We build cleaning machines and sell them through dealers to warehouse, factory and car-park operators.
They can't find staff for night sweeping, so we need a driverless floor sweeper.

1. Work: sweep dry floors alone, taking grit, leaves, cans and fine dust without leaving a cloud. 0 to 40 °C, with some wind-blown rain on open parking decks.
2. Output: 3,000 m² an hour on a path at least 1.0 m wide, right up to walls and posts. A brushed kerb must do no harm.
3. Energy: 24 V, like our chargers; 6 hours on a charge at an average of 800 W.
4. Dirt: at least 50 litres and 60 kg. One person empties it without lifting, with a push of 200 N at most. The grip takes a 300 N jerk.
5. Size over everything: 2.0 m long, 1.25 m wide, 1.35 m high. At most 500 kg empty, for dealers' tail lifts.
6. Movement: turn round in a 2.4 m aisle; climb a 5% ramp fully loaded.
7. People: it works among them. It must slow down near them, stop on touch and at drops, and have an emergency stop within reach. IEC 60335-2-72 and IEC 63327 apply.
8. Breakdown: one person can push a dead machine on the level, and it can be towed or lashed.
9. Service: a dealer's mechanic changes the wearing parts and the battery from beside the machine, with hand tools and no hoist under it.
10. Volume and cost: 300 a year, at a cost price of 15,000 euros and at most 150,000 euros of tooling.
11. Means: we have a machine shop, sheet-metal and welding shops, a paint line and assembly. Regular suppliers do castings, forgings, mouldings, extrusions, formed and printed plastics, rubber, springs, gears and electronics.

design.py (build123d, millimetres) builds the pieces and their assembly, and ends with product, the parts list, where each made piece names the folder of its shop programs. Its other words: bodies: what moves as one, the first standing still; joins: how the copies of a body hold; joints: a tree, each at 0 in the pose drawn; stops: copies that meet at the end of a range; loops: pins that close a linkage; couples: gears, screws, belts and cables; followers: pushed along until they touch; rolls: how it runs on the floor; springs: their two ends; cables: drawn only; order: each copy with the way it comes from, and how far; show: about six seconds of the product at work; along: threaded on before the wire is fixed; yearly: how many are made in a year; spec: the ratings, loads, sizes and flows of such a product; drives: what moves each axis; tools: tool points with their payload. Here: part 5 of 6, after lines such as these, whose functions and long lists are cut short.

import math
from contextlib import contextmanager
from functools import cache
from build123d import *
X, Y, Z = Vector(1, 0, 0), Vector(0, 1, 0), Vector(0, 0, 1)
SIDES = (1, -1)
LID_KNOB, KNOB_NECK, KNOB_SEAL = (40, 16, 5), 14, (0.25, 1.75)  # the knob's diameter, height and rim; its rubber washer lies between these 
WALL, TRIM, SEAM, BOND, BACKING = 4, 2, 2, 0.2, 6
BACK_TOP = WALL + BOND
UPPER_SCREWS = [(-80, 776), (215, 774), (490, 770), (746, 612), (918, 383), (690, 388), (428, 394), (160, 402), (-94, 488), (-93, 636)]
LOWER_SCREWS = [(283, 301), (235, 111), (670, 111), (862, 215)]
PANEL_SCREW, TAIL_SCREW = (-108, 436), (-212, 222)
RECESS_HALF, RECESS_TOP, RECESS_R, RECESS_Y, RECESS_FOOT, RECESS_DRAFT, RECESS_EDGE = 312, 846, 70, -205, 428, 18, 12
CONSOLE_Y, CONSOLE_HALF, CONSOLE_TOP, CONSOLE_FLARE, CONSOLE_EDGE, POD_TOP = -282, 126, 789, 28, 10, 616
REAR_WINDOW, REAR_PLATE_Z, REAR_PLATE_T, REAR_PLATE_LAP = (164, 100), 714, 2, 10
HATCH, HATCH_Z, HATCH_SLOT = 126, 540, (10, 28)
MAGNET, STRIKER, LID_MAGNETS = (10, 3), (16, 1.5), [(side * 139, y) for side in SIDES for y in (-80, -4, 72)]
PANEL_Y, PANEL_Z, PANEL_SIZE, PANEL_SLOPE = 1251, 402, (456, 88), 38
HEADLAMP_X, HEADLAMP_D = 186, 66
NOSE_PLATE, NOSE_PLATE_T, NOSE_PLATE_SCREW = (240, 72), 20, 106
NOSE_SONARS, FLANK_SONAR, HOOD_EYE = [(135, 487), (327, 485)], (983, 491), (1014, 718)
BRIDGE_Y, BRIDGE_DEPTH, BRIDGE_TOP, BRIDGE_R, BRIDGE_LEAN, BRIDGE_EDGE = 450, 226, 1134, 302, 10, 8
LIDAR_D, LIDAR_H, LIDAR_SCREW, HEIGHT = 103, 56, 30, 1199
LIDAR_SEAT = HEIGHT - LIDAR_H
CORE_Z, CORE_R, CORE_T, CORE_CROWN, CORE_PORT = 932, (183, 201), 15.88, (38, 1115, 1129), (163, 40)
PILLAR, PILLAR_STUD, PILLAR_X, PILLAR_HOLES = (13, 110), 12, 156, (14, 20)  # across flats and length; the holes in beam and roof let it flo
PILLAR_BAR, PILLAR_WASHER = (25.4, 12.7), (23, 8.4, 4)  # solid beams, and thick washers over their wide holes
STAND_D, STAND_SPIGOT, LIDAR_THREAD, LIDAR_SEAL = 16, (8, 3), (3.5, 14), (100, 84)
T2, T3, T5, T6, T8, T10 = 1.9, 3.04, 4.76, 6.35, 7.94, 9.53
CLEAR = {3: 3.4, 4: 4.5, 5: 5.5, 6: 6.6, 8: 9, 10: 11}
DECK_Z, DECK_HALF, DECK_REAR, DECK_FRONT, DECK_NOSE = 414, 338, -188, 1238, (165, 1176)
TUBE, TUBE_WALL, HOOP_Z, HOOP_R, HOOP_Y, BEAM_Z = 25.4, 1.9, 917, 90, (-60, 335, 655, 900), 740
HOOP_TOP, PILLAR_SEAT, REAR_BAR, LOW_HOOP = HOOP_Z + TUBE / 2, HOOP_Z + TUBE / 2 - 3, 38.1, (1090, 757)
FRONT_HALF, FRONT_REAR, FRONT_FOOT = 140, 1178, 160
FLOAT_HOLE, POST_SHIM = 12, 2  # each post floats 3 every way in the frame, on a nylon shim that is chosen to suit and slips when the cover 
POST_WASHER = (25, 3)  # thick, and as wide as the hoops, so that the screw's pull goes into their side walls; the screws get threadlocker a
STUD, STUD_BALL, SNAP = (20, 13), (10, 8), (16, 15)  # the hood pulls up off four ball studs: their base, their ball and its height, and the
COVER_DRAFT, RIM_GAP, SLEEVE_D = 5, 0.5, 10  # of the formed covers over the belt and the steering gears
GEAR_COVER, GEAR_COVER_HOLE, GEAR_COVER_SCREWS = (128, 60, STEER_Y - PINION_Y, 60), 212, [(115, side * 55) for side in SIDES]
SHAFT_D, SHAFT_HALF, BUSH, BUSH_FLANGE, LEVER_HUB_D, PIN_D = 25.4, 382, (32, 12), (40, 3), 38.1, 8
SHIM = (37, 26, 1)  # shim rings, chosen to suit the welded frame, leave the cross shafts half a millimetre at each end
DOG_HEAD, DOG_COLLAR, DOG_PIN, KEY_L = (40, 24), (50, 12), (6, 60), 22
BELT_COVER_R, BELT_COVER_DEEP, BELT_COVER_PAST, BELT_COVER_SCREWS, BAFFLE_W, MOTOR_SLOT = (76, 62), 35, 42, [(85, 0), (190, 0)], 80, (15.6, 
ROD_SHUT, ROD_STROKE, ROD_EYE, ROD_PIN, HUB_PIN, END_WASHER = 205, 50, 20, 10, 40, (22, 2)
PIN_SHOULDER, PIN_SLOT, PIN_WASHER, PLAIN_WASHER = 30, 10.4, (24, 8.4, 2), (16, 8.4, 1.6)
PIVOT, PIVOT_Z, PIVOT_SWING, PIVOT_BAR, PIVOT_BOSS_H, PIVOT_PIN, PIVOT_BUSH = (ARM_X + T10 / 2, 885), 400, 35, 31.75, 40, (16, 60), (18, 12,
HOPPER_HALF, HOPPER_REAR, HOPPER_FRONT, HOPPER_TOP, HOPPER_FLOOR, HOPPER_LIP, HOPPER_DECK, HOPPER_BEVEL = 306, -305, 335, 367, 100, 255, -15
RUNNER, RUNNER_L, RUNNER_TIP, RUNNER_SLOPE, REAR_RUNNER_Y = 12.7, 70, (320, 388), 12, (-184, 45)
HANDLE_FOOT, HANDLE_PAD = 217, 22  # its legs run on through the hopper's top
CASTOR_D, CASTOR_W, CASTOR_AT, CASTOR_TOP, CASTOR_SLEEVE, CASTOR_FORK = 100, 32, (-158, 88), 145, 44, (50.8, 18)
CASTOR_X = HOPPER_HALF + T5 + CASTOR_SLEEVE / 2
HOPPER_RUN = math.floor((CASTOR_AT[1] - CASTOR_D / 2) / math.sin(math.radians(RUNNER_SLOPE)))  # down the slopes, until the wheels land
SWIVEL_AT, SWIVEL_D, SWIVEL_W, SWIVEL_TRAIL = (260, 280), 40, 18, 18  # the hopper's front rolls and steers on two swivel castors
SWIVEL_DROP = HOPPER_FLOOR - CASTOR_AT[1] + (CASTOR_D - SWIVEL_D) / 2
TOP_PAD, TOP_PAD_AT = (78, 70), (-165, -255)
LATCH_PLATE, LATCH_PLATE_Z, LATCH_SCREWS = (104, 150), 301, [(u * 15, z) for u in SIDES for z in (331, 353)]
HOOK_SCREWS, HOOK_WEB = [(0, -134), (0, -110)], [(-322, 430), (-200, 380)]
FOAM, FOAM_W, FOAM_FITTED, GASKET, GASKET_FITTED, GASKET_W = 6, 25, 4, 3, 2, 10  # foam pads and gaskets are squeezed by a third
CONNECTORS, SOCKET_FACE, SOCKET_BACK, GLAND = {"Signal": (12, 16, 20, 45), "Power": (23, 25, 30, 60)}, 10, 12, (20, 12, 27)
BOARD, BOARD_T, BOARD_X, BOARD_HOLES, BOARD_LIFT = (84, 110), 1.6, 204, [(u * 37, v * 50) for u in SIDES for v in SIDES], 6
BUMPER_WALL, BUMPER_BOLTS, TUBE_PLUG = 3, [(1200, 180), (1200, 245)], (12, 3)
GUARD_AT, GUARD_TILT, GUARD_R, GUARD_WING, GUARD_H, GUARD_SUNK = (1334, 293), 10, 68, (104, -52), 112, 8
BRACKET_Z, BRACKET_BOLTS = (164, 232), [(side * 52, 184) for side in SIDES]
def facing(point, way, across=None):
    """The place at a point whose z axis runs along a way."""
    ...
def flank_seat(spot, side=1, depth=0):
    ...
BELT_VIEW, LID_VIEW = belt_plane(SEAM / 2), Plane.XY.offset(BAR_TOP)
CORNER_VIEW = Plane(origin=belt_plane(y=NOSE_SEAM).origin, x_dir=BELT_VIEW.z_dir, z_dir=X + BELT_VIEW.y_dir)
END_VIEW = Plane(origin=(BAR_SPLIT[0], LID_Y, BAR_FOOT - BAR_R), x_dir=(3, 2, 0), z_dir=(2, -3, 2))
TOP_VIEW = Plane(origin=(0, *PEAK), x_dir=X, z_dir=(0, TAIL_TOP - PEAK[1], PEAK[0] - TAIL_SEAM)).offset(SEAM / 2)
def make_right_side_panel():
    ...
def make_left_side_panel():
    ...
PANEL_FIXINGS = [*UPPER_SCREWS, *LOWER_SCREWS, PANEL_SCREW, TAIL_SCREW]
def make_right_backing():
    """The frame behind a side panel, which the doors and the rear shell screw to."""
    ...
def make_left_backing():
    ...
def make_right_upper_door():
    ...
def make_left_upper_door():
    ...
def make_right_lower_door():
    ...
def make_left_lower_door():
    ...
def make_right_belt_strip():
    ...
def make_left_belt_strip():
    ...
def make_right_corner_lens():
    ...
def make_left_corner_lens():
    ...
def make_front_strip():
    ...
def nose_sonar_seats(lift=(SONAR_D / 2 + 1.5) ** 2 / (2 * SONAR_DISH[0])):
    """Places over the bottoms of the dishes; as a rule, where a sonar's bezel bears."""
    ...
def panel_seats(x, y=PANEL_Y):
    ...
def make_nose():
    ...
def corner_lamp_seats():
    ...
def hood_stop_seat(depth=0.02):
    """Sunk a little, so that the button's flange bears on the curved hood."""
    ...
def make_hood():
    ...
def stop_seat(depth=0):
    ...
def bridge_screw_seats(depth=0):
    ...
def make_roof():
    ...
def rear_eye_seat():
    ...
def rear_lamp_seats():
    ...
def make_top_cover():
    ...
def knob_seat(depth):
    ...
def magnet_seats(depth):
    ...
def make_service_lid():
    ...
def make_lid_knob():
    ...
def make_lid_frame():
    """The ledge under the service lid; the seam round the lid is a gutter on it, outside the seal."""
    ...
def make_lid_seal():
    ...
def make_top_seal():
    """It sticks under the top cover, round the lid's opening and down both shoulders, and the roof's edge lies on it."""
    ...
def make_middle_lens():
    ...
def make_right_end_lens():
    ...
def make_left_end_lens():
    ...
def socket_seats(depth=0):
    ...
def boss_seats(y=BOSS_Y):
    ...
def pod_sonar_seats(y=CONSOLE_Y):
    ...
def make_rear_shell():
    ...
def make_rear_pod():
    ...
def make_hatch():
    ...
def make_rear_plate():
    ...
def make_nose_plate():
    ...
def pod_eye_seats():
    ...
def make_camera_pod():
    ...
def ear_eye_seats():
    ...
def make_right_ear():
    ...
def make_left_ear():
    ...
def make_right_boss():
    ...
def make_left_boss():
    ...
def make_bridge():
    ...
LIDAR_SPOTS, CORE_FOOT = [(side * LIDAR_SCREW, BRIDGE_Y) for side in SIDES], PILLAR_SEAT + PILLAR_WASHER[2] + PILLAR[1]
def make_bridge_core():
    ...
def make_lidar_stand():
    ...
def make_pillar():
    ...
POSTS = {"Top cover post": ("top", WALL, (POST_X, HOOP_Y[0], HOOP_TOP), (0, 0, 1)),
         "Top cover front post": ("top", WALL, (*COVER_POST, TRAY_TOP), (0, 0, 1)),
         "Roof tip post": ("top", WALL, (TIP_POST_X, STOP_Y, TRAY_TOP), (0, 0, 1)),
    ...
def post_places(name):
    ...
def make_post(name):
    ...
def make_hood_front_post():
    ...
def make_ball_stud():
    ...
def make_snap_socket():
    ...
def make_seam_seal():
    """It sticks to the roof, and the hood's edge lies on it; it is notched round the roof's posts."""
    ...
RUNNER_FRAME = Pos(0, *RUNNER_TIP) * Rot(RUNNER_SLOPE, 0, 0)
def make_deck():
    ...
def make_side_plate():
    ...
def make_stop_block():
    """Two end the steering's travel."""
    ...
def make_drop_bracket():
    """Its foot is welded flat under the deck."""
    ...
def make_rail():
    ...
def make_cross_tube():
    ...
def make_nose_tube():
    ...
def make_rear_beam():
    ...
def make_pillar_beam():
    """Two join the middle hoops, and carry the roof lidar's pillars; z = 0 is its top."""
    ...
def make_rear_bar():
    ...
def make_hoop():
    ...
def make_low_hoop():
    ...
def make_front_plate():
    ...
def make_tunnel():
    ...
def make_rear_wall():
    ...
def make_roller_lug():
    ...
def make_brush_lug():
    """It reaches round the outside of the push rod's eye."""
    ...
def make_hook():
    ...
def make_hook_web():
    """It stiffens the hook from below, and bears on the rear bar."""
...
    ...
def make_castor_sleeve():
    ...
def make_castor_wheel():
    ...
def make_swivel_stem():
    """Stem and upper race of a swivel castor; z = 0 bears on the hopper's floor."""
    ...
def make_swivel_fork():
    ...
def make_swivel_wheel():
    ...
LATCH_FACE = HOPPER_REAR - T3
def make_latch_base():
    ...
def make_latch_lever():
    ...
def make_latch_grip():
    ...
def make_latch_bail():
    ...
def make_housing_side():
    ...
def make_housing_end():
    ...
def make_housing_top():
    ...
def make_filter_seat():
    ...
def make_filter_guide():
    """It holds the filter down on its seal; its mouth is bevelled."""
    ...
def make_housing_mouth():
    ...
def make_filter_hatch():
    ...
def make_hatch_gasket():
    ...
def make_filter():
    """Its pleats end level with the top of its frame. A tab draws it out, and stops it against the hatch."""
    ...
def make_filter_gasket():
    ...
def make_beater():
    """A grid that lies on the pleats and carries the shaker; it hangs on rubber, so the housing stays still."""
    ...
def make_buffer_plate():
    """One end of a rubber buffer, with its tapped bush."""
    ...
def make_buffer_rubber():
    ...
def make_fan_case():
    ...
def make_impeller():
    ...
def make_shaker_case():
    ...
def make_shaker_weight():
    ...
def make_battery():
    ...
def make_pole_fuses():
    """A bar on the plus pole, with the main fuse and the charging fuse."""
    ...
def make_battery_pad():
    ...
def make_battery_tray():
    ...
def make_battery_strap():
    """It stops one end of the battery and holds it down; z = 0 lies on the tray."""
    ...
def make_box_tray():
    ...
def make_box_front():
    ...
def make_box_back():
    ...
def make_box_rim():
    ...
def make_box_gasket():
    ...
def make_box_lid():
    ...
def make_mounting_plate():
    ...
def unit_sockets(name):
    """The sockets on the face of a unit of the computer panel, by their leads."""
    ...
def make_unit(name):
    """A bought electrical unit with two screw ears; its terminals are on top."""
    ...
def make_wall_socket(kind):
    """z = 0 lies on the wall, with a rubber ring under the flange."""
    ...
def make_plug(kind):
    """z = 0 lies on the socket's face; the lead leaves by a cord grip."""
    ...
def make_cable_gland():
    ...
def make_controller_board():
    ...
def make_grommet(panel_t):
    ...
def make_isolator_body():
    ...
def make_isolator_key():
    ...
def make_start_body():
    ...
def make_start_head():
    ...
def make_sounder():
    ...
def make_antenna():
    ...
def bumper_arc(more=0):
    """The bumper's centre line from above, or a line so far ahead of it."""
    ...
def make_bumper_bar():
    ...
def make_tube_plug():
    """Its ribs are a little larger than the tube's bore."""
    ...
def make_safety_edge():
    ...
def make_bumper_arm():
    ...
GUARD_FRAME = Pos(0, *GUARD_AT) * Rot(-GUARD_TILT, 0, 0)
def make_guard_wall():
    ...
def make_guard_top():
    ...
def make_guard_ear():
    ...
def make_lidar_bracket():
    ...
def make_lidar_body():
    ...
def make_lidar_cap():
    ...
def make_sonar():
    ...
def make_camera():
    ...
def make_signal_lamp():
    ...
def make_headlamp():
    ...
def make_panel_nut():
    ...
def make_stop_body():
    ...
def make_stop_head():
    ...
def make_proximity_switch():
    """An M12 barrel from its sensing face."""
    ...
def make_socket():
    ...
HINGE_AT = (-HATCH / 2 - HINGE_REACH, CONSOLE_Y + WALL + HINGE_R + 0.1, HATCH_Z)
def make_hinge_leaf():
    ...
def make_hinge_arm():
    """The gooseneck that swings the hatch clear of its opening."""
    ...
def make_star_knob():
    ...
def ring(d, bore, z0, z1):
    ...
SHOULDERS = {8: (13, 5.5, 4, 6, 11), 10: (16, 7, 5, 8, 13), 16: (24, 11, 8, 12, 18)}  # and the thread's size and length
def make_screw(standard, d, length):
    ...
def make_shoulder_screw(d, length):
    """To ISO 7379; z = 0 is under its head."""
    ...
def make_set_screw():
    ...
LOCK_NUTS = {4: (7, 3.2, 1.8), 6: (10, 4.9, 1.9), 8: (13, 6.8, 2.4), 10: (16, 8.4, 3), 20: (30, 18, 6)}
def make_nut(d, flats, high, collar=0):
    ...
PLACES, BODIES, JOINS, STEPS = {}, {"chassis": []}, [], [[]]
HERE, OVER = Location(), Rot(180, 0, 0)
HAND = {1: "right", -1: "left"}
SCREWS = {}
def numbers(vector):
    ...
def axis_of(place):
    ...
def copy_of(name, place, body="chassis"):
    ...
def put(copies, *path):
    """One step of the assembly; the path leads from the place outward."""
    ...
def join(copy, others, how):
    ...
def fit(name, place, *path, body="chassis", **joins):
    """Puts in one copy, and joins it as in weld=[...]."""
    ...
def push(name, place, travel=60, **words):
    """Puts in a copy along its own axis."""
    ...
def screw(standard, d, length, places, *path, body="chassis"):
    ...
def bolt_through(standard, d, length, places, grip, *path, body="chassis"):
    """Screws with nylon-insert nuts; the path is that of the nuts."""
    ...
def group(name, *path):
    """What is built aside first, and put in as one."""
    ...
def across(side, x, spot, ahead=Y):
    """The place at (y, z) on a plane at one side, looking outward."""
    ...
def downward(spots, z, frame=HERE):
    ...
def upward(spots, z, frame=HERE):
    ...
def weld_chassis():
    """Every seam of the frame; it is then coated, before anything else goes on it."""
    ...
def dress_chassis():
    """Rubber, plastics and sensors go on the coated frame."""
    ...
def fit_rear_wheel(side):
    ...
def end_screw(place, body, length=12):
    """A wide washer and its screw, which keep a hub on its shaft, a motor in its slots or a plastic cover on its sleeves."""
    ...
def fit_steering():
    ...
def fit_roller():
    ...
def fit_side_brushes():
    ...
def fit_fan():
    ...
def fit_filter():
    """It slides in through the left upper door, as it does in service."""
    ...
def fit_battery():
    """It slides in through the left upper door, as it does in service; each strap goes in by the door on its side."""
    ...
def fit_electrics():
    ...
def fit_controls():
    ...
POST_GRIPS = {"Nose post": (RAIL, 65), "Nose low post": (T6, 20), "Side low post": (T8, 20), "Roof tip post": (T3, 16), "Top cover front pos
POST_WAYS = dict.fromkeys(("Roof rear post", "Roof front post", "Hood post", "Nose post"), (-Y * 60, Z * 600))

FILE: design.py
def fit_posts():
    """The posts go on the open frame, where a straight driver reaches every screw. Each cover is then set to its seams with spacers and bonded on them, so it takes up the frame's errors."""
    for name in POSTS:
        (grip, length), snaps = POST_GRIPS.get(name, (TUBE, 40)), "Hood" in name
        for side, place in zip(SIDES, post_places(name)):
            foot = place * Pos(0, 0, -POST_SHIM - STUD[1] * snaps)
            push("Post shim", foot, 20)
            if snaps:
                stud = push("Ball stud", foot * Pos(0, 0, POST_SHIM), 20)
            with group(f"{HAND[side]} {name.lower()}", axis_of(place) * 40):
                bar = fit(name, place)
                if snaps:
                    push("Snap socket", place, -20, glue=[bar], snap=[stud])
                else:
                    push("Post insert", place * OVER, 20, press=[bar])
            behind, way = foot * Pos(0, 0, -grip) * OVER, POST_WAYS.get(name, ())
            fit("Post washer", behind, axis_of(behind) * 20, *way)
            screw("ISO4762", 6, length, [behind * Pos(0, 0, POST_WASHER[1])], *way)


def posts(word, sides=SIDES):
    """The copies of the posts whose names begin with a word."""
    return [f"{name}-{SIDES.index(side) + 1}" for name in POSTS if name.startswith(word) for side in sides]


def set_in(name, cover, places, travel=40):
    for place in places:
        push(name, place, travel, glue=[cover])


def bond_lenses(name, view, cover):
    for side in SIDES:
        origin, up, out = (Vector(side * v.X, v.Y, v.Z) for v in (view.origin, view.x_dir, view.z_dir))
        push(f"{HAND[side].capitalize()} {name}", facing(origin, out, up * side), 100, glue=[cover])


def fit_covers():
    for side in SIDES:
        hand = HAND[side].capitalize()
        with group(f"{HAND[side]} side", X * side * 300):
            backing = fit(f"{hand} backing", HERE, glue=posts("Side", [side]))
            for spot in PANEL_FIXINGS:
                push("Cover insert", flank_seat(spot, side, BACK_TOP), 20, press=[backing])
            side_panel = fit(f"{hand} side panel", HERE, X * side * 100, glue=[backing])
            screw("ISO7380", 5, 10, [flank_seat(PANEL_SCREW, side)])
            set_in("Sonar", side_panel, [flank_seat(FLANK_SONAR, side)])
    with group("rear shell", -Y * 400):
        shell = fit("Rear shell", HERE, glue=posts("Rear"))
        push("Rear plate", facing((0, CONSOLE_Y + WALL + BOND / 2, REAR_PLATE_Z), Y, X), 150, glue=[shell])
        push("Socket", facing((0, RECESS_Y, HATCH_Z), -Y, X), 150)
        bolt_through("ISO7380", 4, 16, socket_seats(4), 4 + WALL)
        with group("rear pod", -Y * 150):
            pod = fit("Rear pod", HERE, glue=[shell])
            leaf, arm = copy_of("Hinge leaf", Pos(*HINGE_AT)), copy_of("Hinge arm", Pos(*HINGE_AT), "hatch")
            put([leaf, arm], Y * 120)
            join(leaf, [pod], "glue")
            push("Hatch", facing((0, CONSOLE_Y + WALL, HATCH_Z), -Y, X), body="hatch", glue=[arm])
            set_in("Sonar", pod, pod_sonar_seats())
        for side, place in zip(SIDES, boss_seats()):
            set_in("Sonar", fit(f"{HAND[side].capitalize()} boss", HERE, -Y * 100, glue=[shell]), [place])
    screw("ISO7380", 5, 10, [flank_seat(TAIL_SCREW, side) for side in SIDES])
    with group("hook", -Y * 300):
        fit("Hook web", HERE, -Z * 50, weld=[fit("Hook", HERE)])
    bolt_through("ISO4017", 8, 25, downward(HOOK_SCREWS, DECK_Z), T8 + T5, Z * 600)
    with group("nose", Y * 400):
        nose = fit("Nose", HERE, glue=posts("Nose"))
        set_in("Sonar", nose, nose_sonar_seats())
        for place in panel_seats(HEADLAMP_X):
            push("Headlamp", place)
            push("Panel nut", place * Pos(0, 0, -WALL) * OVER, 30)
        push("Nose plate", facing((0, PANEL_Y, PANEL_Z), Y, X))
        bolt_through("ISO7380", 4, 30, panel_seats(NOSE_PLATE_SCREW, PANEL_Y + NOSE_PLATE_T), NOSE_PLATE_T + WALL)
    with group("top cover", Z * 300):
        cover = fit("Top cover", TOP_VIEW.location, glue=posts("Top"))
        frame = fit("Lid frame", HERE, -Z * 150, glue=[fit("Top seal", HERE, -Z * 150, glue=[cover])])
        for place in magnet_seats(WALL + BOND / 2 + STRIKER[1]):
            push("Magnet", place * OVER, 20, glue=[frame])
        fit("Lid seal", HERE, Z * 60, glue=[frame])
        set_in("Camera", cover, [rear_eye_seat()])
        set_in("Signal lamp", cover, rear_lamp_seats(), -30)
        fit("Middle lens", HERE, -Y * 100, glue=[cover])
        bond_lenses("end lens", END_VIEW, cover)
    feet = [Pos(side * PILLAR_X, BRIDGE_Y, PILLAR_SEAT) for side in SIDES]
    for foot in feet:
        push("Pillar washer", foot, 20)
    with group("roof", Z * 400):
        roof = fit("Roof", BELT_VIEW.location, glue=posts("Roof"))
        fit("Seam seal", HERE, -Z * 150, glue=[roof])
        with group("bridge", Z * 150):
            bridge = fit("Bridge", HERE)
            for place in bridge_screw_seats(-BOND):
                push("Cover insert", place * OVER, 20, press=[bridge])
            fit("Bridge core", HERE, -Z * 100)
            STEPS[-1][-1]["turn"] = {"at": [0, BRIDGE_Y, CORE_Z], "axis": [0, 1, 0], "angle": 125}
            for place in upward(LIDAR_SPOTS, CORE_CROWN[2]):
                push("Lidar stand", place, 30)
            push("Lidar seal", Pos(0, BRIDGE_Y, LIDAR_SEAT - GASKET_FITTED), 20)
            put([copy_of(name, Pos(0, BRIDGE_Y, LIDAR_SEAT)) for name in ("Lidar body", "Lidar cap")], Z * 50)
            screw("ISO4762", 5, 40, downward(LIDAR_SPOTS, CORE_CROWN[1]), -Z * 200)
        screw("ISO4762", 5, 10, [place * OVER for place in bridge_screw_seats(WALL)])
        for foot in feet:
            push("Pillar", foot * Pos(0, 0, PILLAR_WASHER[2]), -60)
        put([copy_of("Stop body", stop_seat()), copy_of("Stop head", stop_seat(), "stop head")], axis_of(stop_seat()) * 100)
        push("Panel nut", stop_seat(WALL + 0.05) * OVER)
        for side, place in zip(SIDES, ear_eye_seats()):
            set_in("Camera", fit(f"{HAND[side].capitalize()} ear", HERE, X * side * 100, glue=[roof]), [place])
    for side, foot in zip(SIDES, feet):  # through the upper doors, in the battery's empty bay
        under, way = foot * Pos(0, 0, -PILLAR_BAR[1]) * OVER, (-Z * 200, X * side * 600)
        fit("Pillar washer", under, *way)
        screw("ISO4762", 8, 30, [under * Pos(0, 0, PILLAR_WASHER[2])], *way)
    with group("hood", Z * 6, BELT_VIEW.z_dir * 600):
        hood = fit("Hood", BELT_VIEW.location, glue=posts("Hood"))
        set_in("Camera", hood, [flank_seat(HOOD_EYE, side) for side in SIDES])
        set_in("Signal lamp", hood, corner_lamp_seats(), -30)
        put([copy_of("Stop body", hood_stop_seat()), copy_of("Stop head", hood_stop_seat(), "front stop head")], axis_of(hood_stop_seat()) * 100)
        push("Panel nut", hood_stop_seat(WALL + 0.12) * OVER)
        set_in("Camera", fit("Camera pod", HERE, Y * 150, glue=[hood]), pod_eye_seats())
        fit("Front strip", HERE, Y * 100, glue=[hood])
        bond_lenses("corner lens", CORNER_VIEW, hood)
    for side in SIDES:  # the strips come off with the hood; their tails hold on the roof by reclosable tape, which has no join here
        fit(f"{HAND[side].capitalize()} belt strip", HERE, X * side * 100, glue=[hood])


def fit_doors():
    for side in SIDES:
        for door, spots in (("upper", UPPER_SCREWS), ("lower", LOWER_SCREWS)):
            fit(f"{HAND[side].capitalize()} {door} door", HERE, X * side * 100)
            screw("ISO7380", 5, 10, [flank_seat(spot, side) for spot in spots])
    with group("service lid", Z * 250):
        lid = fit("Service lid", HERE)
        for k, place in enumerate(magnet_seats(WALL + BOND / 2), 1):
            push("Striker", place * OVER, 20, glue=[lid], magnet=[f"Magnet-{k}"])
        push("Knob seal", knob_seat(0), 20)
        push("Lid knob", knob_seat(-KNOB_SEAL[1]))
        end_screw(knob_seat(WALL) * OVER, "chassis", 16)


def fit_bumper():
    with group("bumper", -Z * 30, Y * 300):
        bar = fit("Bumper bar", HERE)
        for side in SIDES:
            fit("Bumper arm", Pos(side * (FRONT_HALF + T10 / 2), 0, 0), -Y * 50, weld=[bar])
        fit("Safety edge", HERE, Y * 50, glue=[bar])
        for end in (0, 1):
            push("Tube plug", facing(bumper_arc() @ end, bumper_arc() % end * (2 * end - 1), Z), 30, press=[bar])
    bolt_through("ISO4017", 10, 30, [across(side, FRONT_HALF + T10, spot) for side in SIDES for spot in BUMPER_BOLTS[::-1]], T6 + T10)
    with group("low lidar", Y * 300):
        bracket = fit("Lidar bracket", HERE)
        wall = push("Guard wall", GUARD_FRAME, 200, weld=[bracket])
        push("Guard top", GUARD_FRAME, weld=[wall])
        for side in SIDES:
            fit("Guard ear", Pos(side * GUARD_WING[0], 0, 0), -Y * 50, weld=[wall])
        put([copy_of(name, GUARD_FRAME * Pos(0, 0, -GUARD_SUNK)) for name in ("Lidar body", "Lidar cap")], axis_of(GUARD_FRAME) * 60)
        screw("ISO4762", 5, 16, downward([(side * LIDAR_SCREW, 0) for side in SIDES], -GUARD_SUNK - T5, GUARD_FRAME))
    bolt_through("ISO4017", 8, 25, [facing((x, DECK_FRONT - T6, z), -Y) for x, z in BRACKET_BOLTS], T6 + T5, -Z * 200)


HOPPER_WAY = -Plane(RUNNER_FRAME).y_dir

def fit_hopper():
    with group("hopper", HOPPER_WAY * HOPPER_RUN, -Y * 600):
        pan, feet = fit("Hopper pan", HERE, body="hopper"), []
        fit("Nut plate", HERE, X * 400, body="hopper", weld=[pan])
        for side in SIDES:
            feet.append(fit("Handle foot", Pos(0, 0, HANDLE_FOOT - T5 / 2) * Rot(0, 90 - 90 * side, 0), X * side * 100, body="hopper", weld=[pan]))
            wall = fit("Hopper side", Pos(side * (HOPPER_HALF - T2 / 2), 0, 0), X * side * 30, body="hopper", weld=[pan, feet[-1]])
            fit("Runner", RUNNER_FRAME * Pos(side * (HOPPER_HALF + RUNNER / 2), 0, -RUNNER / 2) * Rot(0, 90 - 90 * side, 0), X * side * 30, body="hopper", weld=[wall])
            fit("Rear runner", Pos(side * (HOPPER_HALF + RUNNER / 2), 0, 0), X * side * 30, body="hopper", weld=[wall])
            fit("Castor bracket", Pos(side * CASTOR_X, *CASTOR_AT), X * side * 60, body="hopper", weld=[wall])
        fit("Handle", HERE, Z * 200, body="hopper", weld=[pan, *feet])
        fit("Latch plate", HERE, -Y * 30, body="hopper", weld=[pan])
        push("Top pad", Pos(*TOP_PAD_AT, HOPPER_TOP), body="hopper", weld=[pan])
        for side in SIDES:
            put([copy_of("Castor sleeve", across(side, HOPPER_HALF + T5, CASTOR_AT), "hopper"), copy_of("Castor wheel", across(side, CASTOR_X, CASTOR_AT), f"{HAND[side]} castor")], -Z * 80)
            bolt_through("ISO4017", 10, 70, [across(side, HOPPER_HALF, CASTOR_AT) * OVER], 2 * T5 + CASTOR_SLEEVE, body="hopper")
            stem = Pos(side * SWIVEL_AT[0], SWIVEL_AT[1], HOPPER_FLOOR)
            put([copy_of("Swivel stem", stem, "hopper"), copy_of("Swivel fork", stem, f"{HAND[side]} swivel"), copy_of("Swivel wheel", stem * facing((0, -SWIVEL_TRAIL, -SWIVEL_DROP), X), f"{HAND[side]} swivel wheel")], -Z * 40)
            push("Lock nut M8", stem * Pos(0, 0, T2), 30, body="hopper")
    put([copy_of(name, HERE, body) for name, body in (("Latch base", "hopper"), ("Latch lever", "latch lever"), ("Latch grip", "latch lever"), ("Latch bail", "bail"))], Z * 30, -Y * 60)
    screw("ISO7380", 5, 14, [facing((x, LATCH_FACE - 2.5, z), -Y) for x, z in LATCH_SCREWS], body="hopper")


weld_chassis()
dress_chassis()
fit_rear_wheel(1)
fit_rear_wheel(-1)
fit_steering()
fit_roller()
fit_side_brushes()
fit_fan()
fit_electrics()
fit_controls()
fit_posts()
fit_covers()
fit_battery()
fit_filter()
fit_doors()
fit_bumper()
fit_hopper()

if __name__ == "__main__":
    assembly = Compound(children=[
        *[place * make_deck() for place in PLACES["Deck"]],  # Deck
        *[place * make_side_plate() for place in PLACES["Side plate"]],  # Side plate
        *[place * make_rear_bar() for place in PLACES["Rear bar"]],  # Rear bar
        *[place * make_tunnel() for place in PLACES["Tunnel"]],  # Tunnel
        *[place * make_rear_wall() for place in PLACES["Rear wall"]],  # Rear wall
        *[place * make_front_plate() for place in PLACES["Front plate"]],  # Front plate
        *[place * make_roller_lug() for place in PLACES["Roller lug"]],  # Roller lug
        *[place * make_stop_block() for place in PLACES["Stop block"]],  # Stop block
        *[place * make_rail() for place in PLACES["Rail"]],  # Rail
        *[place * make_cross_tube() for place in PLACES["Cross tube"]],  # Cross tube
        *[place * make_nose_tube() for place in PLACES["Nose tube"]],  # Nose tube
        *[place * make_hoop() for place in PLACES["Hoop"]],  # Hoop
        *[place * make_low_hoop() for place in PLACES["Low hoop"]],  # Low hoop
        *[place * make_computer_panel() for place in PLACES["Computer panel"]],  # Computer panel
        *[place * make_ball_stud() for place in PLACES["Ball stud"]],  # Ball stud
        *[place * make_screw("ISO4762", 6, 10) for place in PLACES["Screw M6x10"]],  # Screw M6x10
        *[place * make_rear_beam() for place in PLACES["Rear beam"]],  # Rear beam
        *[place * make_pillar_beam() for place in PLACES["Pillar beam"]],  # Pillar beam
        *[place * make_brush_lug() for place in PLACES["Brush lug"]],  # Brush lug
        *[place * make_service_tray() for place in PLACES["Service tray"]],  # Service tray
        *[place * make_grommet(T3) for place in PLACES["Tray grommet"]],  # Tray grommet
        *[place * make_seal() for place in PLACES["Seal"]],  # Seal
        *[place * make_bush() for place in PLACES["Bush"]],  # Bush
        *[place * make_guide() for place in PLACES["Guide"]],  # Guide
        *[place * make_keeper() for place in PLACES["Keeper"]],  # Keeper
        *[place * make_screw("ISO4762", 6, 20) for place in PLACES["Screw M6x20"]],  # Screw M6x20
        *[place * make_grommet(T8) for place in PLACES["Deck grommet"]],  # Deck grommet
        *[place * make_drop_bracket() for place in PLACES["Drop bracket"]],  # Drop bracket
        *[place * make_proximity_switch() for place in PLACES["Proximity switch"]],  # Proximity switch
        *[place * make_nut(12, 18, 6) for place in PLACES["Sensor nut"]],  # Sensor nut
        *[place * make_proximity_switch() for place in PLACES["Hopper switch"]],  # Hopper switch
        *[place * make_proximity_switch() for place in PLACES["Drop sensor"]],  # Drop sensor
        *[place * make_filter_seat() for place in PLACES["Filter seat"]],  # Filter seat
        *[place * make_housing_end() for place in PLACES["Housing end"]],  # Housing end
        *[place * make_housing_side() for place in PLACES["Housing side"]],  # Housing side
        *[place * make_filter_guide() for place in PLACES["Filter guide"]],  # Filter guide
        *[place * make_housing_top() for place in PLACES["Housing top"]],  # Housing top
        *[place * make_housing_mouth() for place in PLACES["Housing mouth"]],  # Housing mouth
        *[place * make_battery_tray() for place in PLACES["Battery tray"]],  # Battery tray
        *[place * make_stub_axle() for place in PLACES["Stub axle"]],  # Stub axle
        *[place * make_screw("ISO4017", 10, 20) for place in PLACES["Bolt M10x20"]],  # Bolt M10x20
        *[place * make_wheel_hub() for place in PLACES["Wheel hub"]],  # Wheel hub
        *[place * make_bearing_outer_ring() for place in PLACES["Bearing outer ring"]],  # Bearing outer ring
        *[place * make_bearing_inner_ring() for place in PLACES["Bearing inner ring"]],  # Bearing inner ring
        *[place * make_circlip() for place in PLACES["Circlip"]],  # Circlip
        *[place * make_nut(20, *LOCK_NUTS[20]) for place in PLACES["Axle nut"]],  # Axle nut
        *[place * make_tyre() for place in PLACES["Tyre"]],  # Tyre
        *[place * make_rim() for place in PLACES["Rim"]],  # Rim
        *[place * make_screw("ISO4017", 10, 16) for place in PLACES["Bolt M10x16"]],  # Bolt M10x16
        *[place * make_ring_seat() for place in PLACES["Ring seat"]],  # Ring seat
        *[place * make_ring_outer() for place in PLACES["Ring outer"]],  # Ring outer
        *[place * make_ring_inner() for place in PLACES["Ring inner"]],  # Ring inner
        *[place * make_screw("ISO4762", 5, 35) for place in PLACES["Screw M5x35"]],  # Screw M5x35
        *[place * make_servo_case() for place in PLACES["Servo case"]],  # Servo case
        *[place * make_servo_shaft() for place in PLACES["Servo shaft"]],  # Servo shaft
        *[place * make_servo_hand_end() for place in PLACES["Servo hand end"]],  # Servo hand end
        *[place * make_screw("ISO4762", 6, 16) for place in PLACES["Screw M6x16"]],  # Screw M6x16
        *[place * make_pinion() for place in PLACES["Pinion"]],  # Pinion
        *[place * ring(END_WASHER[0], CLEAR[6], 0, END_WASHER[1]) for place in PLACES["End washer"]],  # End washer
        *[place * make_screw("ISO4762", 6, 12) for place in PLACES["Screw M6x12"]],  # Screw M6x12
        *[place * make_drive_case() for place in PLACES["Drive case"]],  # Drive case
        *[place * make_drive_wheel() for place in PLACES["Drive wheel"]],  # Drive wheel
        *[place * make_brake_lever() for place in PLACES["Brake lever"]],  # Brake lever
        *[place * make_gear_cover() for place in PLACES["Gear cover"]],  # Gear cover
        *[place * make_steering_gear() for place in PLACES["Steering gear"]],  # Steering gear
        *[place * ring(8, 0, 0, 20) for place in PLACES["Dowel"]],  # Dowel
        *[place * make_screw("ISO4762", 8, 12) for place in PLACES["Screw M8x12"]],  # Screw M8x12
        *[place * make_screw("ISO4762", 8, 20) for place in PLACES["Screw M8x20"]],  # Screw M8x20
        *[place * ring(SLEEVE_D, 6.4, 0, GEAR_COVER[-1]) for place in PLACES["Gear sleeve"]],  # Gear sleeve
        *[place * make_screw("ISO4762", 6, 80) for place in PLACES["Screw M6x80"]],  # Screw M6x80
        *[place * make_front_flap() for place in PLACES["Front flap"]],  # Front flap
        *[place * make_cross_strip() for place in PLACES["Cross strip"]],  # Cross strip
        *[place * make_screw("ISO4762", 4, 16) for place in PLACES["Screw M4x16"]],  # Screw M4x16
        *[place * make_nut(4, *LOCK_NUTS[4]) for place in PLACES["Lock nut M4"]],  # Lock nut M4
        *[place * make_cross_skirt() for place in PLACES["Cross skirt"]],  # Cross skirt
        *[place * make_roller_shaft() for place in PLACES["Roller shaft"]],  # Roller shaft
        *[place * make_drive_dog() for place in PLACES["Drive dog"]],  # Drive dog
        *[place * ring(DOG_PIN[0], 3.6, 0, DOG_PIN[1]) for place in PLACES["Dog pin"]],  # Dog pin
        *[place * make_roller() for place in PLACES["Roller"]],  # Roller
        *[place * make_set_screw() for place in PLACES["Set screw"]],  # Set screw
        *[place * make_end_plate() for place in PLACES["End plate"]],  # End plate
        *[place * make_side_skirt() for place in PLACES["Side skirt"]],  # Side skirt
        *[place * make_side_strip() for place in PLACES["Side strip"]],  # Side strip
        *[place * make_star_knob() for place in PLACES["Star knob"]],  # Star knob
        *[place * make_crank() for place in PLACES["Crank"]],  # Crank
        *[place * make_lever_hub() for place in PLACES["Lever hub"]],  # Lever hub
        *[place * make_cross_shaft() for place in PLACES["Cross shaft"]],  # Cross shaft
        *[place * ring(*SHIM[:2], 0, SHIM[2]) for place in PLACES["Shim ring"]],  # Shim ring
        *[place * make_motor_arm() for place in PLACES["Motor arm"]],  # Motor arm
        *[place * make_belt_baffle() for place in PLACES["Belt baffle"]],  # Belt baffle
        *[place * make_unit_housing() for place in PLACES["Unit housing"]],  # Unit housing
        *[place * make_unit_ring() for place in PLACES["Unit ring"]],  # Unit ring
        *[place * make_screw("ISO4017", 10, 22) for place in PLACES["Bolt M10x22"]],  # Bolt M10x22
        *[place * make_roller_motor() for place in PLACES["Roller motor"]],  # Roller motor
        *[place * make_roller_motor_shaft() for place in PLACES["Roller motor shaft"]],  # Roller motor shaft
        *[place * make_rocker_arm() for place in PLACES["Rocker arm"]],  # Rocker arm
        *[place * make_screw("ISO4017", 10, 35) for place in PLACES["Bolt M10x35"]],  # Bolt M10x35
        *[place * make_nut(10, *LOCK_NUTS[10]) for place in PLACES["Lock nut M10"]],  # Lock nut M10
        *[place * ring(PIN_D, 5, 0, HUB_PIN) for place in PLACES["Hub pin"]],  # Hub pin
        *[place * ring(*PLAIN_WASHER[:2], 0, PLAIN_WASHER[2]) for place in PLACES["Plain washer"]],  # Plain washer
        *[place * make_shoulder_screw(PIN_D, HUB_PIN) for place in PLACES["Fitted screw"]],  # Fitted screw
        *[place * make_nut(6, *LOCK_NUTS[6]) for place in PLACES["Lock nut M6"]],  # Lock nut M6
        *[place * make_key() for place in PLACES["Key"]],  # Key
        *[place * make_motor_pulley() for place in PLACES["Motor pulley"]],  # Motor pulley
        *[place * make_belt() for place in PLACES["Belt"]],  # Belt
        *[place * make_roller_pulley() for place in PLACES["Roller pulley"]],  # Roller pulley
        *[place * ring(SLEEVE_D, 6.4, 0, BELT_COVER_DEEP) for place in PLACES["Belt sleeve"]],  # Belt sleeve
        *[place * make_belt_cover() for place in PLACES["Belt cover"]],  # Belt cover
        *[place * make_screw("ISO4762", 6, 50) for place in PLACES["Screw M6x50"]],  # Screw M6x50
        *[place * make_push_rod_case() for place in PLACES["Push rod case"]],  # Push rod case
        *[place * make_push_rod_ram() for place in PLACES["Push rod ram"]],  # Push rod ram
        *[place * make_shoulder_screw(ROD_PIN, ROD_EYE) for place in PLACES["Shoulder screw"]],  # Shoulder screw
        *[place * make_nut(8, 13, 4) for place in PLACES["Thin nut"]],  # Thin nut
        *[place * make_shoulder_screw(ROD_PIN, PIN_SHOULDER) for place in PLACES["Float pin"]],  # Float pin
        *[place * ring(*PIN_WASHER[:2], 0, PIN_WASHER[2]) for place in PLACES["Pin washer"]],  # Pin washer
        *[place * make_nut(8, *LOCK_NUTS[8]) for place in PLACES["Lock nut M8"]],  # Lock nut M8
        *[place * make_brush_arm() for place in PLACES["Brush arm"]],  # Brush arm
        *[place * make_pivot_boss() for place in PLACES["Pivot boss"]],  # Pivot boss
        *[place * make_knuckle() for place in PLACES["Knuckle"]],  # Knuckle
        *[place * make_spring_lever() for place in PLACES["Spring lever"]],  # Spring lever
        *[place * make_head_link() for place in PLACES["Head link"]],  # Head link
        *[place * make_pivot_bush() for place in PLACES["Pivot bush"]],  # Pivot bush
        *[place * make_shoulder_screw(*PIVOT_PIN) for place in PLACES["Pivot screw"]],  # Pivot screw
        *[place * make_nut(6, 10, 3) for place in PLACES["Post nut"]],  # Post nut
        *[place * make_swing_spring() for place in PLACES["Swing spring"]],  # Swing spring
        *[place * make_screw("ISO4762", 6, 40) for place in PLACES["Screw M6x40"]],  # Screw M6x40
        *[place * make_screw("ISO4762", 6, 30) for place in PLACES["Screw M6x30"]],  # Screw M6x30
        *[place * make_cradle() for place in PLACES["Cradle"]],  # Cradle
        *[place * make_cradle_front() for place in PLACES["Cradle front"]],  # Cradle front
        *[place * make_brush_motor() for place in PLACES["Brush motor"]],  # Brush motor
        *[place * make_brush_motor_shaft() for place in PLACES["Brush motor shaft"]],  # Brush motor shaft
        *[place * make_screw("ISO4762", 5, 12) for place in PLACES["Screw M5x12"]],  # Screw M5x12
        *[place * make_brush_flange() for place in PLACES["Brush flange"]],  # Brush flange
        *[place * make_screw("ISO4017", 8, 16) for place in PLACES["Bolt M8x16"]],  # Bolt M8x16
        *[place * make_brush_disc() for place in PLACES["Brush disc"]],  # Brush disc
        *[place * make_bristles() for place in PLACES["Bristles"]],  # Bristles
        *[place * make_screw("ISO4762", 6, 25) for place in PLACES["Screw M6x25"]],  # Screw M6x25
        *[place * make_beater() for place in PLACES["Beater"]],  # Beater
        *[place * make_shaker_case() for place in PLACES["Shaker case"]],  # Shaker case
        *[place * make_shaker_weight() for place in PLACES["Shaker weight"]],  # Shaker weight
        *[place * make_screw("ISO4762", 5, 16) for place in PLACES["Screw M5x16"]],  # Screw M5x16
        *[place * make_buffer_plate() for place in PLACES["Buffer plate"]],  # Buffer plate
        *[place * make_buffer_rubber() for place in PLACES["Buffer rubber"]],  # Buffer rubber
        *[place * make_screw("ISO4762", 6, 8) for place in PLACES["Screw M6x8"]],  # Screw M6x8
        *[place * make_wall_socket("Signal") for place in PLACES["Signal socket"]],  # Signal socket
        *[place * make_nut(16, 19, 4) for place in PLACES["Signal nut"]],  # Signal nut
        *[place * make_plug("Signal") for place in PLACES["Signal plug"]],  # Signal plug
        *[place * make_fan_case() for place in PLACES["Fan case"]],  # Fan case
        *[place * make_impeller() for place in PLACES["Impeller"]],  # Impeller
        *[place * make_battery() for place in PLACES["Battery"]],  # Battery
        *[place * make_battery_strap() for place in PLACES["Battery strap"]],  # Battery strap
        *[place * make_battery_pad() for place in PLACES["Battery pad"]],  # Battery pad
        *[place * make_pole_fuses() for place in PLACES["Pole fuses"]],  # Pole fuses
        *[place * make_box_tray() for place in PLACES["Box tray"]],  # Box tray
        *[place * make_box_front() for place in PLACES["Box front"]],  # Box front
        *[place * make_box_back() for place in PLACES["Box back"]],  # Box back
        *[place * make_box_rim() for place in PLACES["Box rim"]],  # Box rim
        *[place * make_box_gasket() for place in PLACES["Box gasket"]],  # Box gasket
        *[place * make_mounting_plate() for place in PLACES["Mounting plate"]],  # Mounting plate
        *[place * make_unit("Branch fuses") for place in PLACES["Branch fuses"]],  # Branch fuses
        *[place * make_unit("Contactor") for place in PLACES["Contactor"]],  # Contactor
        *[place * make_unit("Traction drive") for place in PLACES["Traction drive"]],  # Traction drive
        *[place * make_unit("Steering drive") for place in PLACES["Steering drive"]],  # Steering drive
        *[place * make_unit("Twin motor driver") for place in PLACES["Twin motor driver"]],  # Twin motor driver
        *[place * make_unit("Triple motor driver") for place in PLACES["Triple motor driver"]],  # Triple motor driver
        *[place * make_unit("Safety relay") for place in PLACES["Safety relay"]],  # Safety relay
        *[place * make_unit("Precharge resistor") for place in PLACES["Precharge resistor"]],  # Precharge resistor
        *[place * make_screw("ISO4762", 4, 8) for place in PLACES["Screw M4x8"]],  # Screw M4x8
        *[place * ring(6, 3.2, 0, BOARD_LIFT) for place in PLACES["Spacer"]],  # Spacer
        *[place * make_controller_board() for place in PLACES["Controller board"]],  # Controller board
        *[place * make_screw("ISO4762", 3, 12) for place in PLACES["Screw M3x12"]],  # Screw M3x12
        *[place * make_wall_socket("Power") for place in PLACES["Power socket"]],  # Power socket
        *[place * make_nut(25, 30, 4) for place in PLACES["Power nut"]],  # Power nut
        *[place * make_plug("Power") for place in PLACES["Power plug"]],  # Power plug
        *[place * make_cable_gland() for place in PLACES["Cable gland"]],  # Cable gland
        *[place * make_nut(20, 26, 5) for place in PLACES["Gland nut"]],  # Gland nut
        *[place * make_box_lid() for place in PLACES["Box lid"]],  # Box lid
        *[place * make_screw("ISO4762", 4, 10) for place in PLACES["Screw M4x10"]],  # Screw M4x10
        *[place * make_unit("Computer") for place in PLACES["Computer"]],  # Computer
        *[place * make_unit("Network switch") for place in PLACES["Network switch"]],  # Network switch
        *[place * make_unit("Converter") for place in PLACES["Converter"]],  # Converter
        *[place * make_unit("Touch screen") for place in PLACES["Touch screen"]],  # Touch screen
        *[place * make_unit("Fuse block") for place in PLACES["Fuse block"]],  # Fuse block
        *[place * make_isolator_body() for place in PLACES["Isolator body"]],  # Isolator body
        *[place * make_panel_nut() for place in PLACES["Panel nut"]],  # Panel nut
        *[place * make_isolator_key() for place in PLACES["Isolator key"]],  # Isolator key
        *[place * make_start_body() for place in PLACES["Start body"]],  # Start body
        *[place * make_start_head() for place in PLACES["Start head"]],  # Start head
        *[place * make_sounder() for place in PLACES["Sounder"]],  # Sounder
        *[place * make_antenna() for place in PLACES["Antenna"]],  # Antenna
        *[place * ring(POST_WASHER[0], CLEAR[6], 0, POST_SHIM) for place in PLACES["Post shim"]],  # Post shim
        *[place * ring(POST_WASHER[0], CLEAR[6], 0, POST_WASHER[1]) for place in PLACES["Post washer"]],  # Post washer
        *[place * make_screw("ISO4762", 6, 65) for place in PLACES["Screw M6x65"]],  # Screw M6x65
        *[place * make_right_backing() for place in PLACES["Right backing"]],  # Right backing
        *[place * ring(6, 5, -6, 0) for place in PLACES["Cover insert"]],  # Cover insert
        *[place * make_right_side_panel() for place in PLACES["Right side panel"]],  # Right side panel
        *[place * make_screw("ISO7380", 5, 10) for place in PLACES["Button screw M5x10"]],  # Button screw M5x10
        *[place * make_sonar() for place in PLACES["Sonar"]],  # Sonar
        *[place * make_post("Side rear post") for place in PLACES["Side rear post"]],  # Side rear post
        *[place * ring(7, 6, -8, 0) for place in PLACES["Post insert"]],  # Post insert
        *[place * make_post("Side top post") for place in PLACES["Side top post"]],  # Side top post
        *[place * make_post("Side front post") for place in PLACES["Side front post"]],  # Side front post
        *[place * make_post("Side low post") for place in PLACES["Side low post"]],  # Side low post
        *[place * make_left_backing() for place in PLACES["Left backing"]],  # Left backing
        *[place * make_left_side_panel() for place in PLACES["Left side panel"]],  # Left side panel
        *[place * make_rear_shell() for place in PLACES["Rear shell"]],  # Rear shell
        *[place * make_post("Rear shell post") for place in PLACES["Rear shell post"]],  # Rear shell post
        *[place * make_rear_plate() for place in PLACES["Rear plate"]],  # Rear plate
        *[place * make_socket() for place in PLACES["Socket"]],  # Socket
        *[place * make_screw("ISO7380", 4, 16) for place in PLACES["Button screw M4x16"]],  # Button screw M4x16
        *[place * make_rear_pod() for place in PLACES["Rear pod"]],  # Rear pod
        *[place * make_hinge_leaf() for place in PLACES["Hinge leaf"]],  # Hinge leaf
        *[place * make_hinge_arm() for place in PLACES["Hinge arm"]],  # Hinge arm
        *[place * make_hatch() for place in PLACES["Hatch"]],  # Hatch
        *[place * make_right_boss() for place in PLACES["Right boss"]],  # Right boss
        *[place * make_left_boss() for place in PLACES["Left boss"]],  # Left boss
        *[place * make_hook() for place in PLACES["Hook"]],  # Hook
        *[place * make_hook_web() for place in PLACES["Hook web"]],  # Hook web
        *[place * make_screw("ISO4017", 8, 25) for place in PLACES["Bolt M8x25"]],  # Bolt M8x25
        *[place * make_nose() for place in PLACES["Nose"]],  # Nose
        *[place * make_post("Nose post") for place in PLACES["Nose post"]],  # Nose post
        *[place * make_post("Nose side post") for place in PLACES["Nose side post"]],  # Nose side post
        *[place * make_post("Nose low post") for place in PLACES["Nose low post"]],  # Nose low post
        *[place * make_headlamp() for place in PLACES["Headlamp"]],  # Headlamp
        *[place * make_nose_plate() for place in PLACES["Nose plate"]],  # Nose plate
        *[place * make_screw("ISO7380", 4, 30) for place in PLACES["Button screw M4x30"]],  # Button screw M4x30
        *[place * make_top_cover() for place in PLACES["Top cover"]],  # Top cover
        *[place * make_top_seal() for place in PLACES["Top seal"]],  # Top seal
        *[place * make_lid_frame() for place in PLACES["Lid frame"]],  # Lid frame
        *[place * make_lid_seal() for place in PLACES["Lid seal"]],  # Lid seal
        *[place * make_post("Top cover post") for place in PLACES["Top cover post"]],  # Top cover post
        *[place * make_post("Top cover front post") for place in PLACES["Top cover front post"]],  # Top cover front post
        *[place * make_camera() for place in PLACES["Camera"]],  # Camera
        *[place * make_signal_lamp() for place in PLACES["Signal lamp"]],  # Signal lamp
        *[place * make_middle_lens() for place in PLACES["Middle lens"]],  # Middle lens
        *[place * make_right_end_lens() for place in PLACES["Right end lens"]],  # Right end lens
        *[place * make_left_end_lens() for place in PLACES["Left end lens"]],  # Left end lens
        *[place * make_roof() for place in PLACES["Roof"]],  # Roof
        *[place * make_post("Roof tip post") for place in PLACES["Roof tip post"]],  # Roof tip post
        *[place * make_post("Roof rear post") for place in PLACES["Roof rear post"]],  # Roof rear post
        *[place * make_post("Roof front post") for place in PLACES["Roof front post"]],  # Roof front post
        *[place * make_seam_seal() for place in PLACES["Seam seal"]],  # Seam seal
        *[place * make_bridge() for place in PLACES["Bridge"]],  # Bridge
        *[place * make_bridge_core() for place in PLACES["Bridge core"]],  # Bridge core
        *[place * make_lidar_stand() for place in PLACES["Lidar stand"]],  # Lidar stand
        *[place * ring(*LIDAR_SEAL, 0, GASKET) for place in PLACES["Lidar seal"]],  # Lidar seal
        *[place * make_lidar_body() for place in PLACES["Lidar body"]],  # Lidar body
        *[place * make_lidar_cap() for place in PLACES["Lidar cap"]],  # Lidar cap
        *[place * make_screw("ISO4762", 5, 40) for place in PLACES["Screw M5x40"]],  # Screw M5x40
        *[place * make_pillar() for place in PLACES["Pillar"]],  # Pillar
        *[place * ring(*PILLAR_WASHER[:2], 0, PILLAR_WASHER[2]) for place in PLACES["Pillar washer"]],  # Pillar washer
        *[place * make_screw("ISO4762", 8, 30) for place in PLACES["Screw M8x30"]],  # Screw M8x30
        *[place * make_screw("ISO4762", 5, 10) for place in PLACES["Screw M5x10"]],  # Screw M5x10
        *[place * make_stop_body() for place in PLACES["Stop body"]],  # Stop body
        *[place * make_stop_head() for place in PLACES["Stop head"]],  # Stop head
        *[place * make_right_ear() for place in PLACES["Right ear"]],  # Right ear
        *[place * make_left_ear() for place in PLACES["Left ear"]],  # Left ear
        *[place * make_hood() for place in PLACES["Hood"]],  # Hood
        *[place * make_post("Hood post") for place in PLACES["Hood post"]],  # Hood post
        *[place * make_snap_socket() for place in PLACES["Snap socket"]],  # Snap socket
        *[place * make_hood_front_post() for place in PLACES["Hood front post"]],  # Hood front post
        *[place * make_camera_pod() for place in PLACES["Camera pod"]],  # Camera pod
        *[place * make_front_strip() for place in PLACES["Front strip"]],  # Front strip
        *[place * make_right_corner_lens() for place in PLACES["Right corner lens"]],  # Right corner lens
        *[place * make_left_corner_lens() for place in PLACES["Left corner lens"]],  # Left corner lens
        *[place * make_right_belt_strip() for place in PLACES["Right belt strip"]],  # Right belt strip
        *[place * make_left_belt_strip() for place in PLACES["Left belt strip"]],  # Left belt strip
        *[place * make_filter() for place in PLACES["Filter"]],  # Filter
        *[place * make_filter_gasket() for place in PLACES["Filter gasket"]],  # Filter gasket
        *[place * make_filter_hatch() for place in PLACES["Filter hatch"]],  # Filter hatch
        *[place * make_hatch_gasket() for place in PLACES["Hatch gasket"]],  # Hatch gasket
        *[place * make_right_upper_door() for place in PLACES["Right upper door"]],  # Right upper door
        *[place * make_right_lower_door() for place in PLACES["Right lower door"]],  # Right lower door
        *[place * make_left_upper_door() for place in PLACES["Left upper door"]],  # Left upper door
        *[place * make_left_lower_door() for place in PLACES["Left lower door"]],  # Left lower door
        *[place * make_service_lid() for place in PLACES["Service lid"]],  # Service lid
        *[place * ring(STRIKER[0], 0, 0, STRIKER[1]) for place in PLACES["Striker"]],  # Striker
        *[place * ring(KNOB_NECK, 6, *KNOB_SEAL) for place in PLACES["Knob seal"]],  # Knob seal
        *[place * make_lid_knob() for place in PLACES["Lid knob"]],  # Lid knob
        *[place * ring(MAGNET[0], 0, 0, MAGNET[1]) for place in PLACES["Magnet"]],  # Magnet
        *[place * make_bumper_bar() for place in PLACES["Bumper bar"]],  # Bumper bar
        *[place * make_bumper_arm() for place in PLACES["Bumper arm"]],  # Bumper arm
        *[place * make_safety_edge() for place in PLACES["Safety edge"]],  # Safety edge
        *[place * make_tube_plug() for place in PLACES["Tube plug"]],  # Tube plug
        *[place * make_screw("ISO4017", 10, 30) for place in PLACES["Bolt M10x30"]],  # Bolt M10x30
        *[place * make_lidar_bracket() for place in PLACES["Lidar bracket"]],  # Lidar bracket
        *[place * make_guard_wall() for place in PLACES["Guard wall"]],  # Guard wall
        *[place * make_guard_top() for place in PLACES["Guard top"]],  # Guard top
        *[place * make_guard_ear() for place in PLACES["Guard ear"]],  # Guard ear
        *[place * make_hopper_pan() for place in PLACES["Hopper pan"]],  # Hopper pan
        *[place * make_nut_plate() for place in PLACES["Nut plate"]],  # Nut plate
        *[place * make_handle_foot() for place in PLACES["Handle foot"]],  # Handle foot
        *[place * make_hopper_side() for place in PLACES["Hopper side"]],  # Hopper side
        *[place * make_runner() for place in PLACES["Runner"]],  # Runner
        *[place * make_rear_runner() for place in PLACES["Rear runner"]],  # Rear runner
        *[place * make_castor_bracket() for place in PLACES["Castor bracket"]],  # Castor bracket
        *[place * make_handle() for place in PLACES["Handle"]],  # Handle
        *[place * make_latch_plate() for place in PLACES["Latch plate"]],  # Latch plate
        *[place * make_top_pad() for place in PLACES["Top pad"]],  # Top pad
        *[place * make_castor_sleeve() for place in PLACES["Castor sleeve"]],  # Castor sleeve
        *[place * make_castor_wheel() for place in PLACES["Castor wheel"]],  # Castor wheel
        *[place * make_screw("ISO4017", 10, 70) for place in PLACES["Bolt M10x70"]],  # Bolt M10x70
        *[place * make_swivel_stem() for place in PLACES["Swivel stem"]],  # Swivel stem
        *[place * make_swivel_fork() for place in PLACES["Swivel fork"]],  # Swivel fork

        *[place * make_swivel_wheel() for place in PLACES["Swivel wheel"]],  # Swivel wheel
        *[place * make_latch_base() for place in PLACES["Latch base"]],  # Latch base
        *[place * make_latch_lever() for place in PLACES["Latch lever"]],  # Latch lever
        *[place * make_latch_grip() for place in PLACES["Latch grip"]],  # Latch grip
        *[place * make_latch_bail() for place in PLACES["Latch bail"]],  # Latch bail
        *[place * make_screw("ISO7380", 5, 14) for place in PLACES["Button screw M5x14"]],  # Button screw M5x14
    ])


# ======== The product

STEEL, BLACK, WHITE, GREY, AMBER = "mild steel S235", "#1c1d1f paint", "#f1f2f4 plastic", "#3a3b3d plastic", "#f5a00a plastic"
MADE = {
    (STEEL, BLACK): ["Deck", "Side plate", "Rear bar", "Tunnel", "Rear wall", "Front plate", "Roller lug", "Rail", "Cross tube", "Nose tube", "Hook", "Hook web", "Stop block", "Hoop", "Low hoop", "Rear beam", "Pillar beam", "Brush lug",
                     "Service tray", "Computer panel", "Drop bracket", "End plate", "Crank", "Motor arm", "Belt baffle", "Rocker arm", "Lever hub", "Brush arm", "Pivot boss", "Knuckle", "Spring lever", "Head link", "Cradle", "Cradle front",
                     "Housing side", "Housing end", "Housing top", "Housing mouth", "Filter seat", "Filter guide", "Filter hatch", "Beater", "Battery tray", "Battery strap", "Box tray", "Box front", "Box back", "Box rim", "Box lid"],
    ("structural steel S355", BLACK): ["Bumper bar", "Bumper arm"],
    (STEEL, "#2c2d2f paint"): ["Hopper pan", "Hopper side", "Runner", "Rear runner", "Castor bracket", "Handle", "Handle foot", "Latch plate", "Nut plate", "Top pad", "Lidar bracket", "Guard wall", "Guard top", "Guard ear"],
    ("stainless steel 304", "steel"): ["Swing spring"],
    ("stainless steel 303", "steel"): ["Roller shaft"],
    (STEEL, "zinc steel"): ["Cross strip", "Side strip", "Mounting plate", "Bridge core", "Lidar stand"],
    ("steel C45", "zinc steel"): ["Drive dog"],
    ("steel C45", "blackened steel"): ["Stub axle", "Wheel hub", "Ring seat", "Steering gear", "Pinion", "Cross shaft", "Brush flange"],
    ("acetal (POM)", "white plastic"): ["Bush", "Guide", "Keeper"],
    ("rubber", "black rubber"): ["Cross skirt", "Side skirt", "Front flap"],
    ("ABS", WHITE): [*(f"{hand} {name}" for hand in ("Right", "Left") for name in ("backing", "side panel", "upper door", "lower door", "belt strip")), "Nose", "Nose plate", "Front strip", "Top cover", "Lid frame", "Service lid", "Rear shell", "Rear plate", *POSTS],
    ("ABS", "#0b0b0c plastic"): ["Hood", "Belt cover", "Gear cover"],
    ("ABS", GREY): ["Roof", "Rear pod", "Hatch", "Camera pod", "Right ear", "Left ear", "Right boss", "Left boss"],
    ("HDPE", GREY): ["Bridge"],
    ("PC", AMBER): ["Middle lens", "Right end lens", "Left end lens", "Right corner lens", "Left corner lens"],
    ("FR4", "green plastic"): ["Controller board"],
}


def thread(d, pitch, start, end, male=False):
    return {"male": male, "d": d, "pitch": pitch, "from": numbers(start), "to": numbers(end)}


def tapped(d, pitch, spots, z0, z1):
    return [thread(d, pitch, (*spot, z0), (*spot, z1)) for spot in spots]


def unit(name, **parts):
    """The parts of one bought unit, each as (finish, material, grams) and its threads, if it has any."""
    return {part.replace("_", " "): {"bought": name, "finish": finish, "material": material, "grams": grams, **({"threads": rest[0]} if rest else {})} for part, (finish, material, grams, *rest) in parts.items()}


def shoulder(part, d, length, grams):
    size, long = SHOULDERS[d][3:]
    threads = [thread(size, {6: 1, 8: 1.25, 12: 1.75}[size], (0, 0, -length), (0, 0, -length - long), True)]
    return unit(f"shoulder screw ISO 7379 {d} x {length} M{size}", **{part: ("blackened steel", "alloy steel 42CrMo4", grams, threads)})


def connector(kind, name, socket_grams, plug_grams):
    mate, wall, *_ = CONNECTORS[kind]
    return {**unit(f"{name}, panel socket", **{f"{kind}_socket": ("nickel", "brass C360", socket_grams, [thread(wall, 1.5, (0, 0, 0), (0, 0, -SOCKET_BACK), True), thread(mate, 1, (0, 0, 1), (0, 0, SOCKET_FACE))])}),
            **unit(f"lock nut M{wall} x 1.5", **{f"{kind}_nut": ("nickel", "brass C360", wall / 4, tapped(wall, 1.5, [(0, 0)], 0, 4))}),
            **unit(f"{name}, cable plug with cord grip", **{f"{kind}_plug": (DARK, "PA6", plug_grams, [thread(mate, 1, (0, 0, 0), (0, 0, -8), True)])})}


def socket_threads(name):
    return [thread(CONNECTORS["Signal"][0], 1, *((place * Pos(0, 0, z)).position for z in (1, SOCKET_FACE))) for place in unit_sockets(name).values()]


ALLOY, BRIGHT, DARK = "aluminium 6061-T6", "steel", "#18181a plastic"
PANEL_THREAD, BARREL_THREAD = 22, [thread(12, 1, (0, 0, 0), (0, 0, 46), True)]
BOUGHT = {
    **{name: {"bought": f"{standard} M{d}x{length}", **({"finish": "blackened steel"} if standard != "ISO4762" else {})} for name, (standard, d, length) in SCREWS.items()},
    **{name: {"bought": size} for name, size in {"Set screw": "ISO4026 M6x6", "Sensor nut": "ISO4035 M12x1", "Thin nut": "ISO4035 M8", "Post nut": "ISO4035 M6", **{f"Lock nut M{d}": f"ISO10511 M{d}" for d in (4, 6, 8, 10)},
                                                 "Cover insert": "INSERT M5x6", "Post insert": "INSERT M6x8", "Magnet": "MAGNET 10x3", "Dowel": "ISO2338 8x20", "Plain washer": "ISO7089 M8"}.items()},
    "Axle nut": {"bought": "ISO10511 M20x1.5", "finish": "blackened steel"},
    **unit("deep groove ball bearing 6205-2RS", Bearing_outer_ring=(BRIGHT, "bearing steel 100Cr6", 84), Bearing_inner_ring=(BRIGHT, "bearing steel 100Cr6", 44)),
    **unit("internal circlip DIN 472 52 x 2", Circlip=("blackened steel", "spring steel", 8)),
    **unit("washer ISO 7094 6.6 x 22 x 2", End_washer=("zinc steel", STEEL, 5)),
    **unit("nylon washer 6.6 x 25 x 2", Post_shim=("white plastic", "PA6", 1)),
    **unit("thick fender washer 6.6 x 25 x 3", Post_washer=("zinc steel", STEEL, 11)),
    **unit("hardened washer DIN 6340 8.4 x 23 x 4", Pillar_washer=("blackened steel", "steel C45", 11)),
    **unit("hexagon standoff M8 x 110, male and female", Pillar=("zinc steel", STEEL, 125, [thread(8, 1.25, (0, 0, 0), (0, 0, 16)), thread(8, 1.25, (0, 0, PILLAR[1]), (0, 0, PILLAR[1] + PILLAR_STUD), True)])),
    **unit("steel counter disc 16 x 1.5 for magnets", Striker=("zinc steel", STEEL, 2.4)),
    **unit("mushroom knob 40 x 16 with M6 brass bush", Lid_knob=(WHITE, "PA6", 11, tapped(6, 1, [(0, 0)], 0, LID_KNOB[1] - 4))),
    **unit("EPDM sealing washer 6 x 14 x 1.5", Knob_seal=("black rubber", "rubber EPDM", 0.3)),
    **unit("spring pin ISO 8752 6 x 60", Dog_pin=("blackened steel", "spring steel", 8)),
    **unit("spring pin ISO 8752 8 x 40", Hub_pin=("blackened steel", "spring steel", 9)),
    **unit("parallel key DIN 6885 A 6 x 6 x 22", Key=(BRIGHT, "steel C45", 6)),
    **shoulder("Shoulder_screw", ROD_PIN, ROD_EYE, 27),
    **shoulder("Float_pin", ROD_PIN, PIN_SHOULDER, 33),
    **shoulder("Fitted_screw", PIN_D, HUB_PIN, 23),
    **shoulder("Pivot_screw", *PIVOT_PIN, 145),
    **unit("washer ISO 7093 8.4 x 24 x 2", Pin_washer=("zinc steel", STEEL, 6)),
    **unit("shim ring DIN 988 26 x 37 x 1", Shim_ring=(BRIGHT, STEEL, 4)),
    **unit("flanged plain bush 16 x 18 x 12, flange 24, plastic", Pivot_bush=("#3a3b3d plastic", "acetal (POM)", 1.3)),
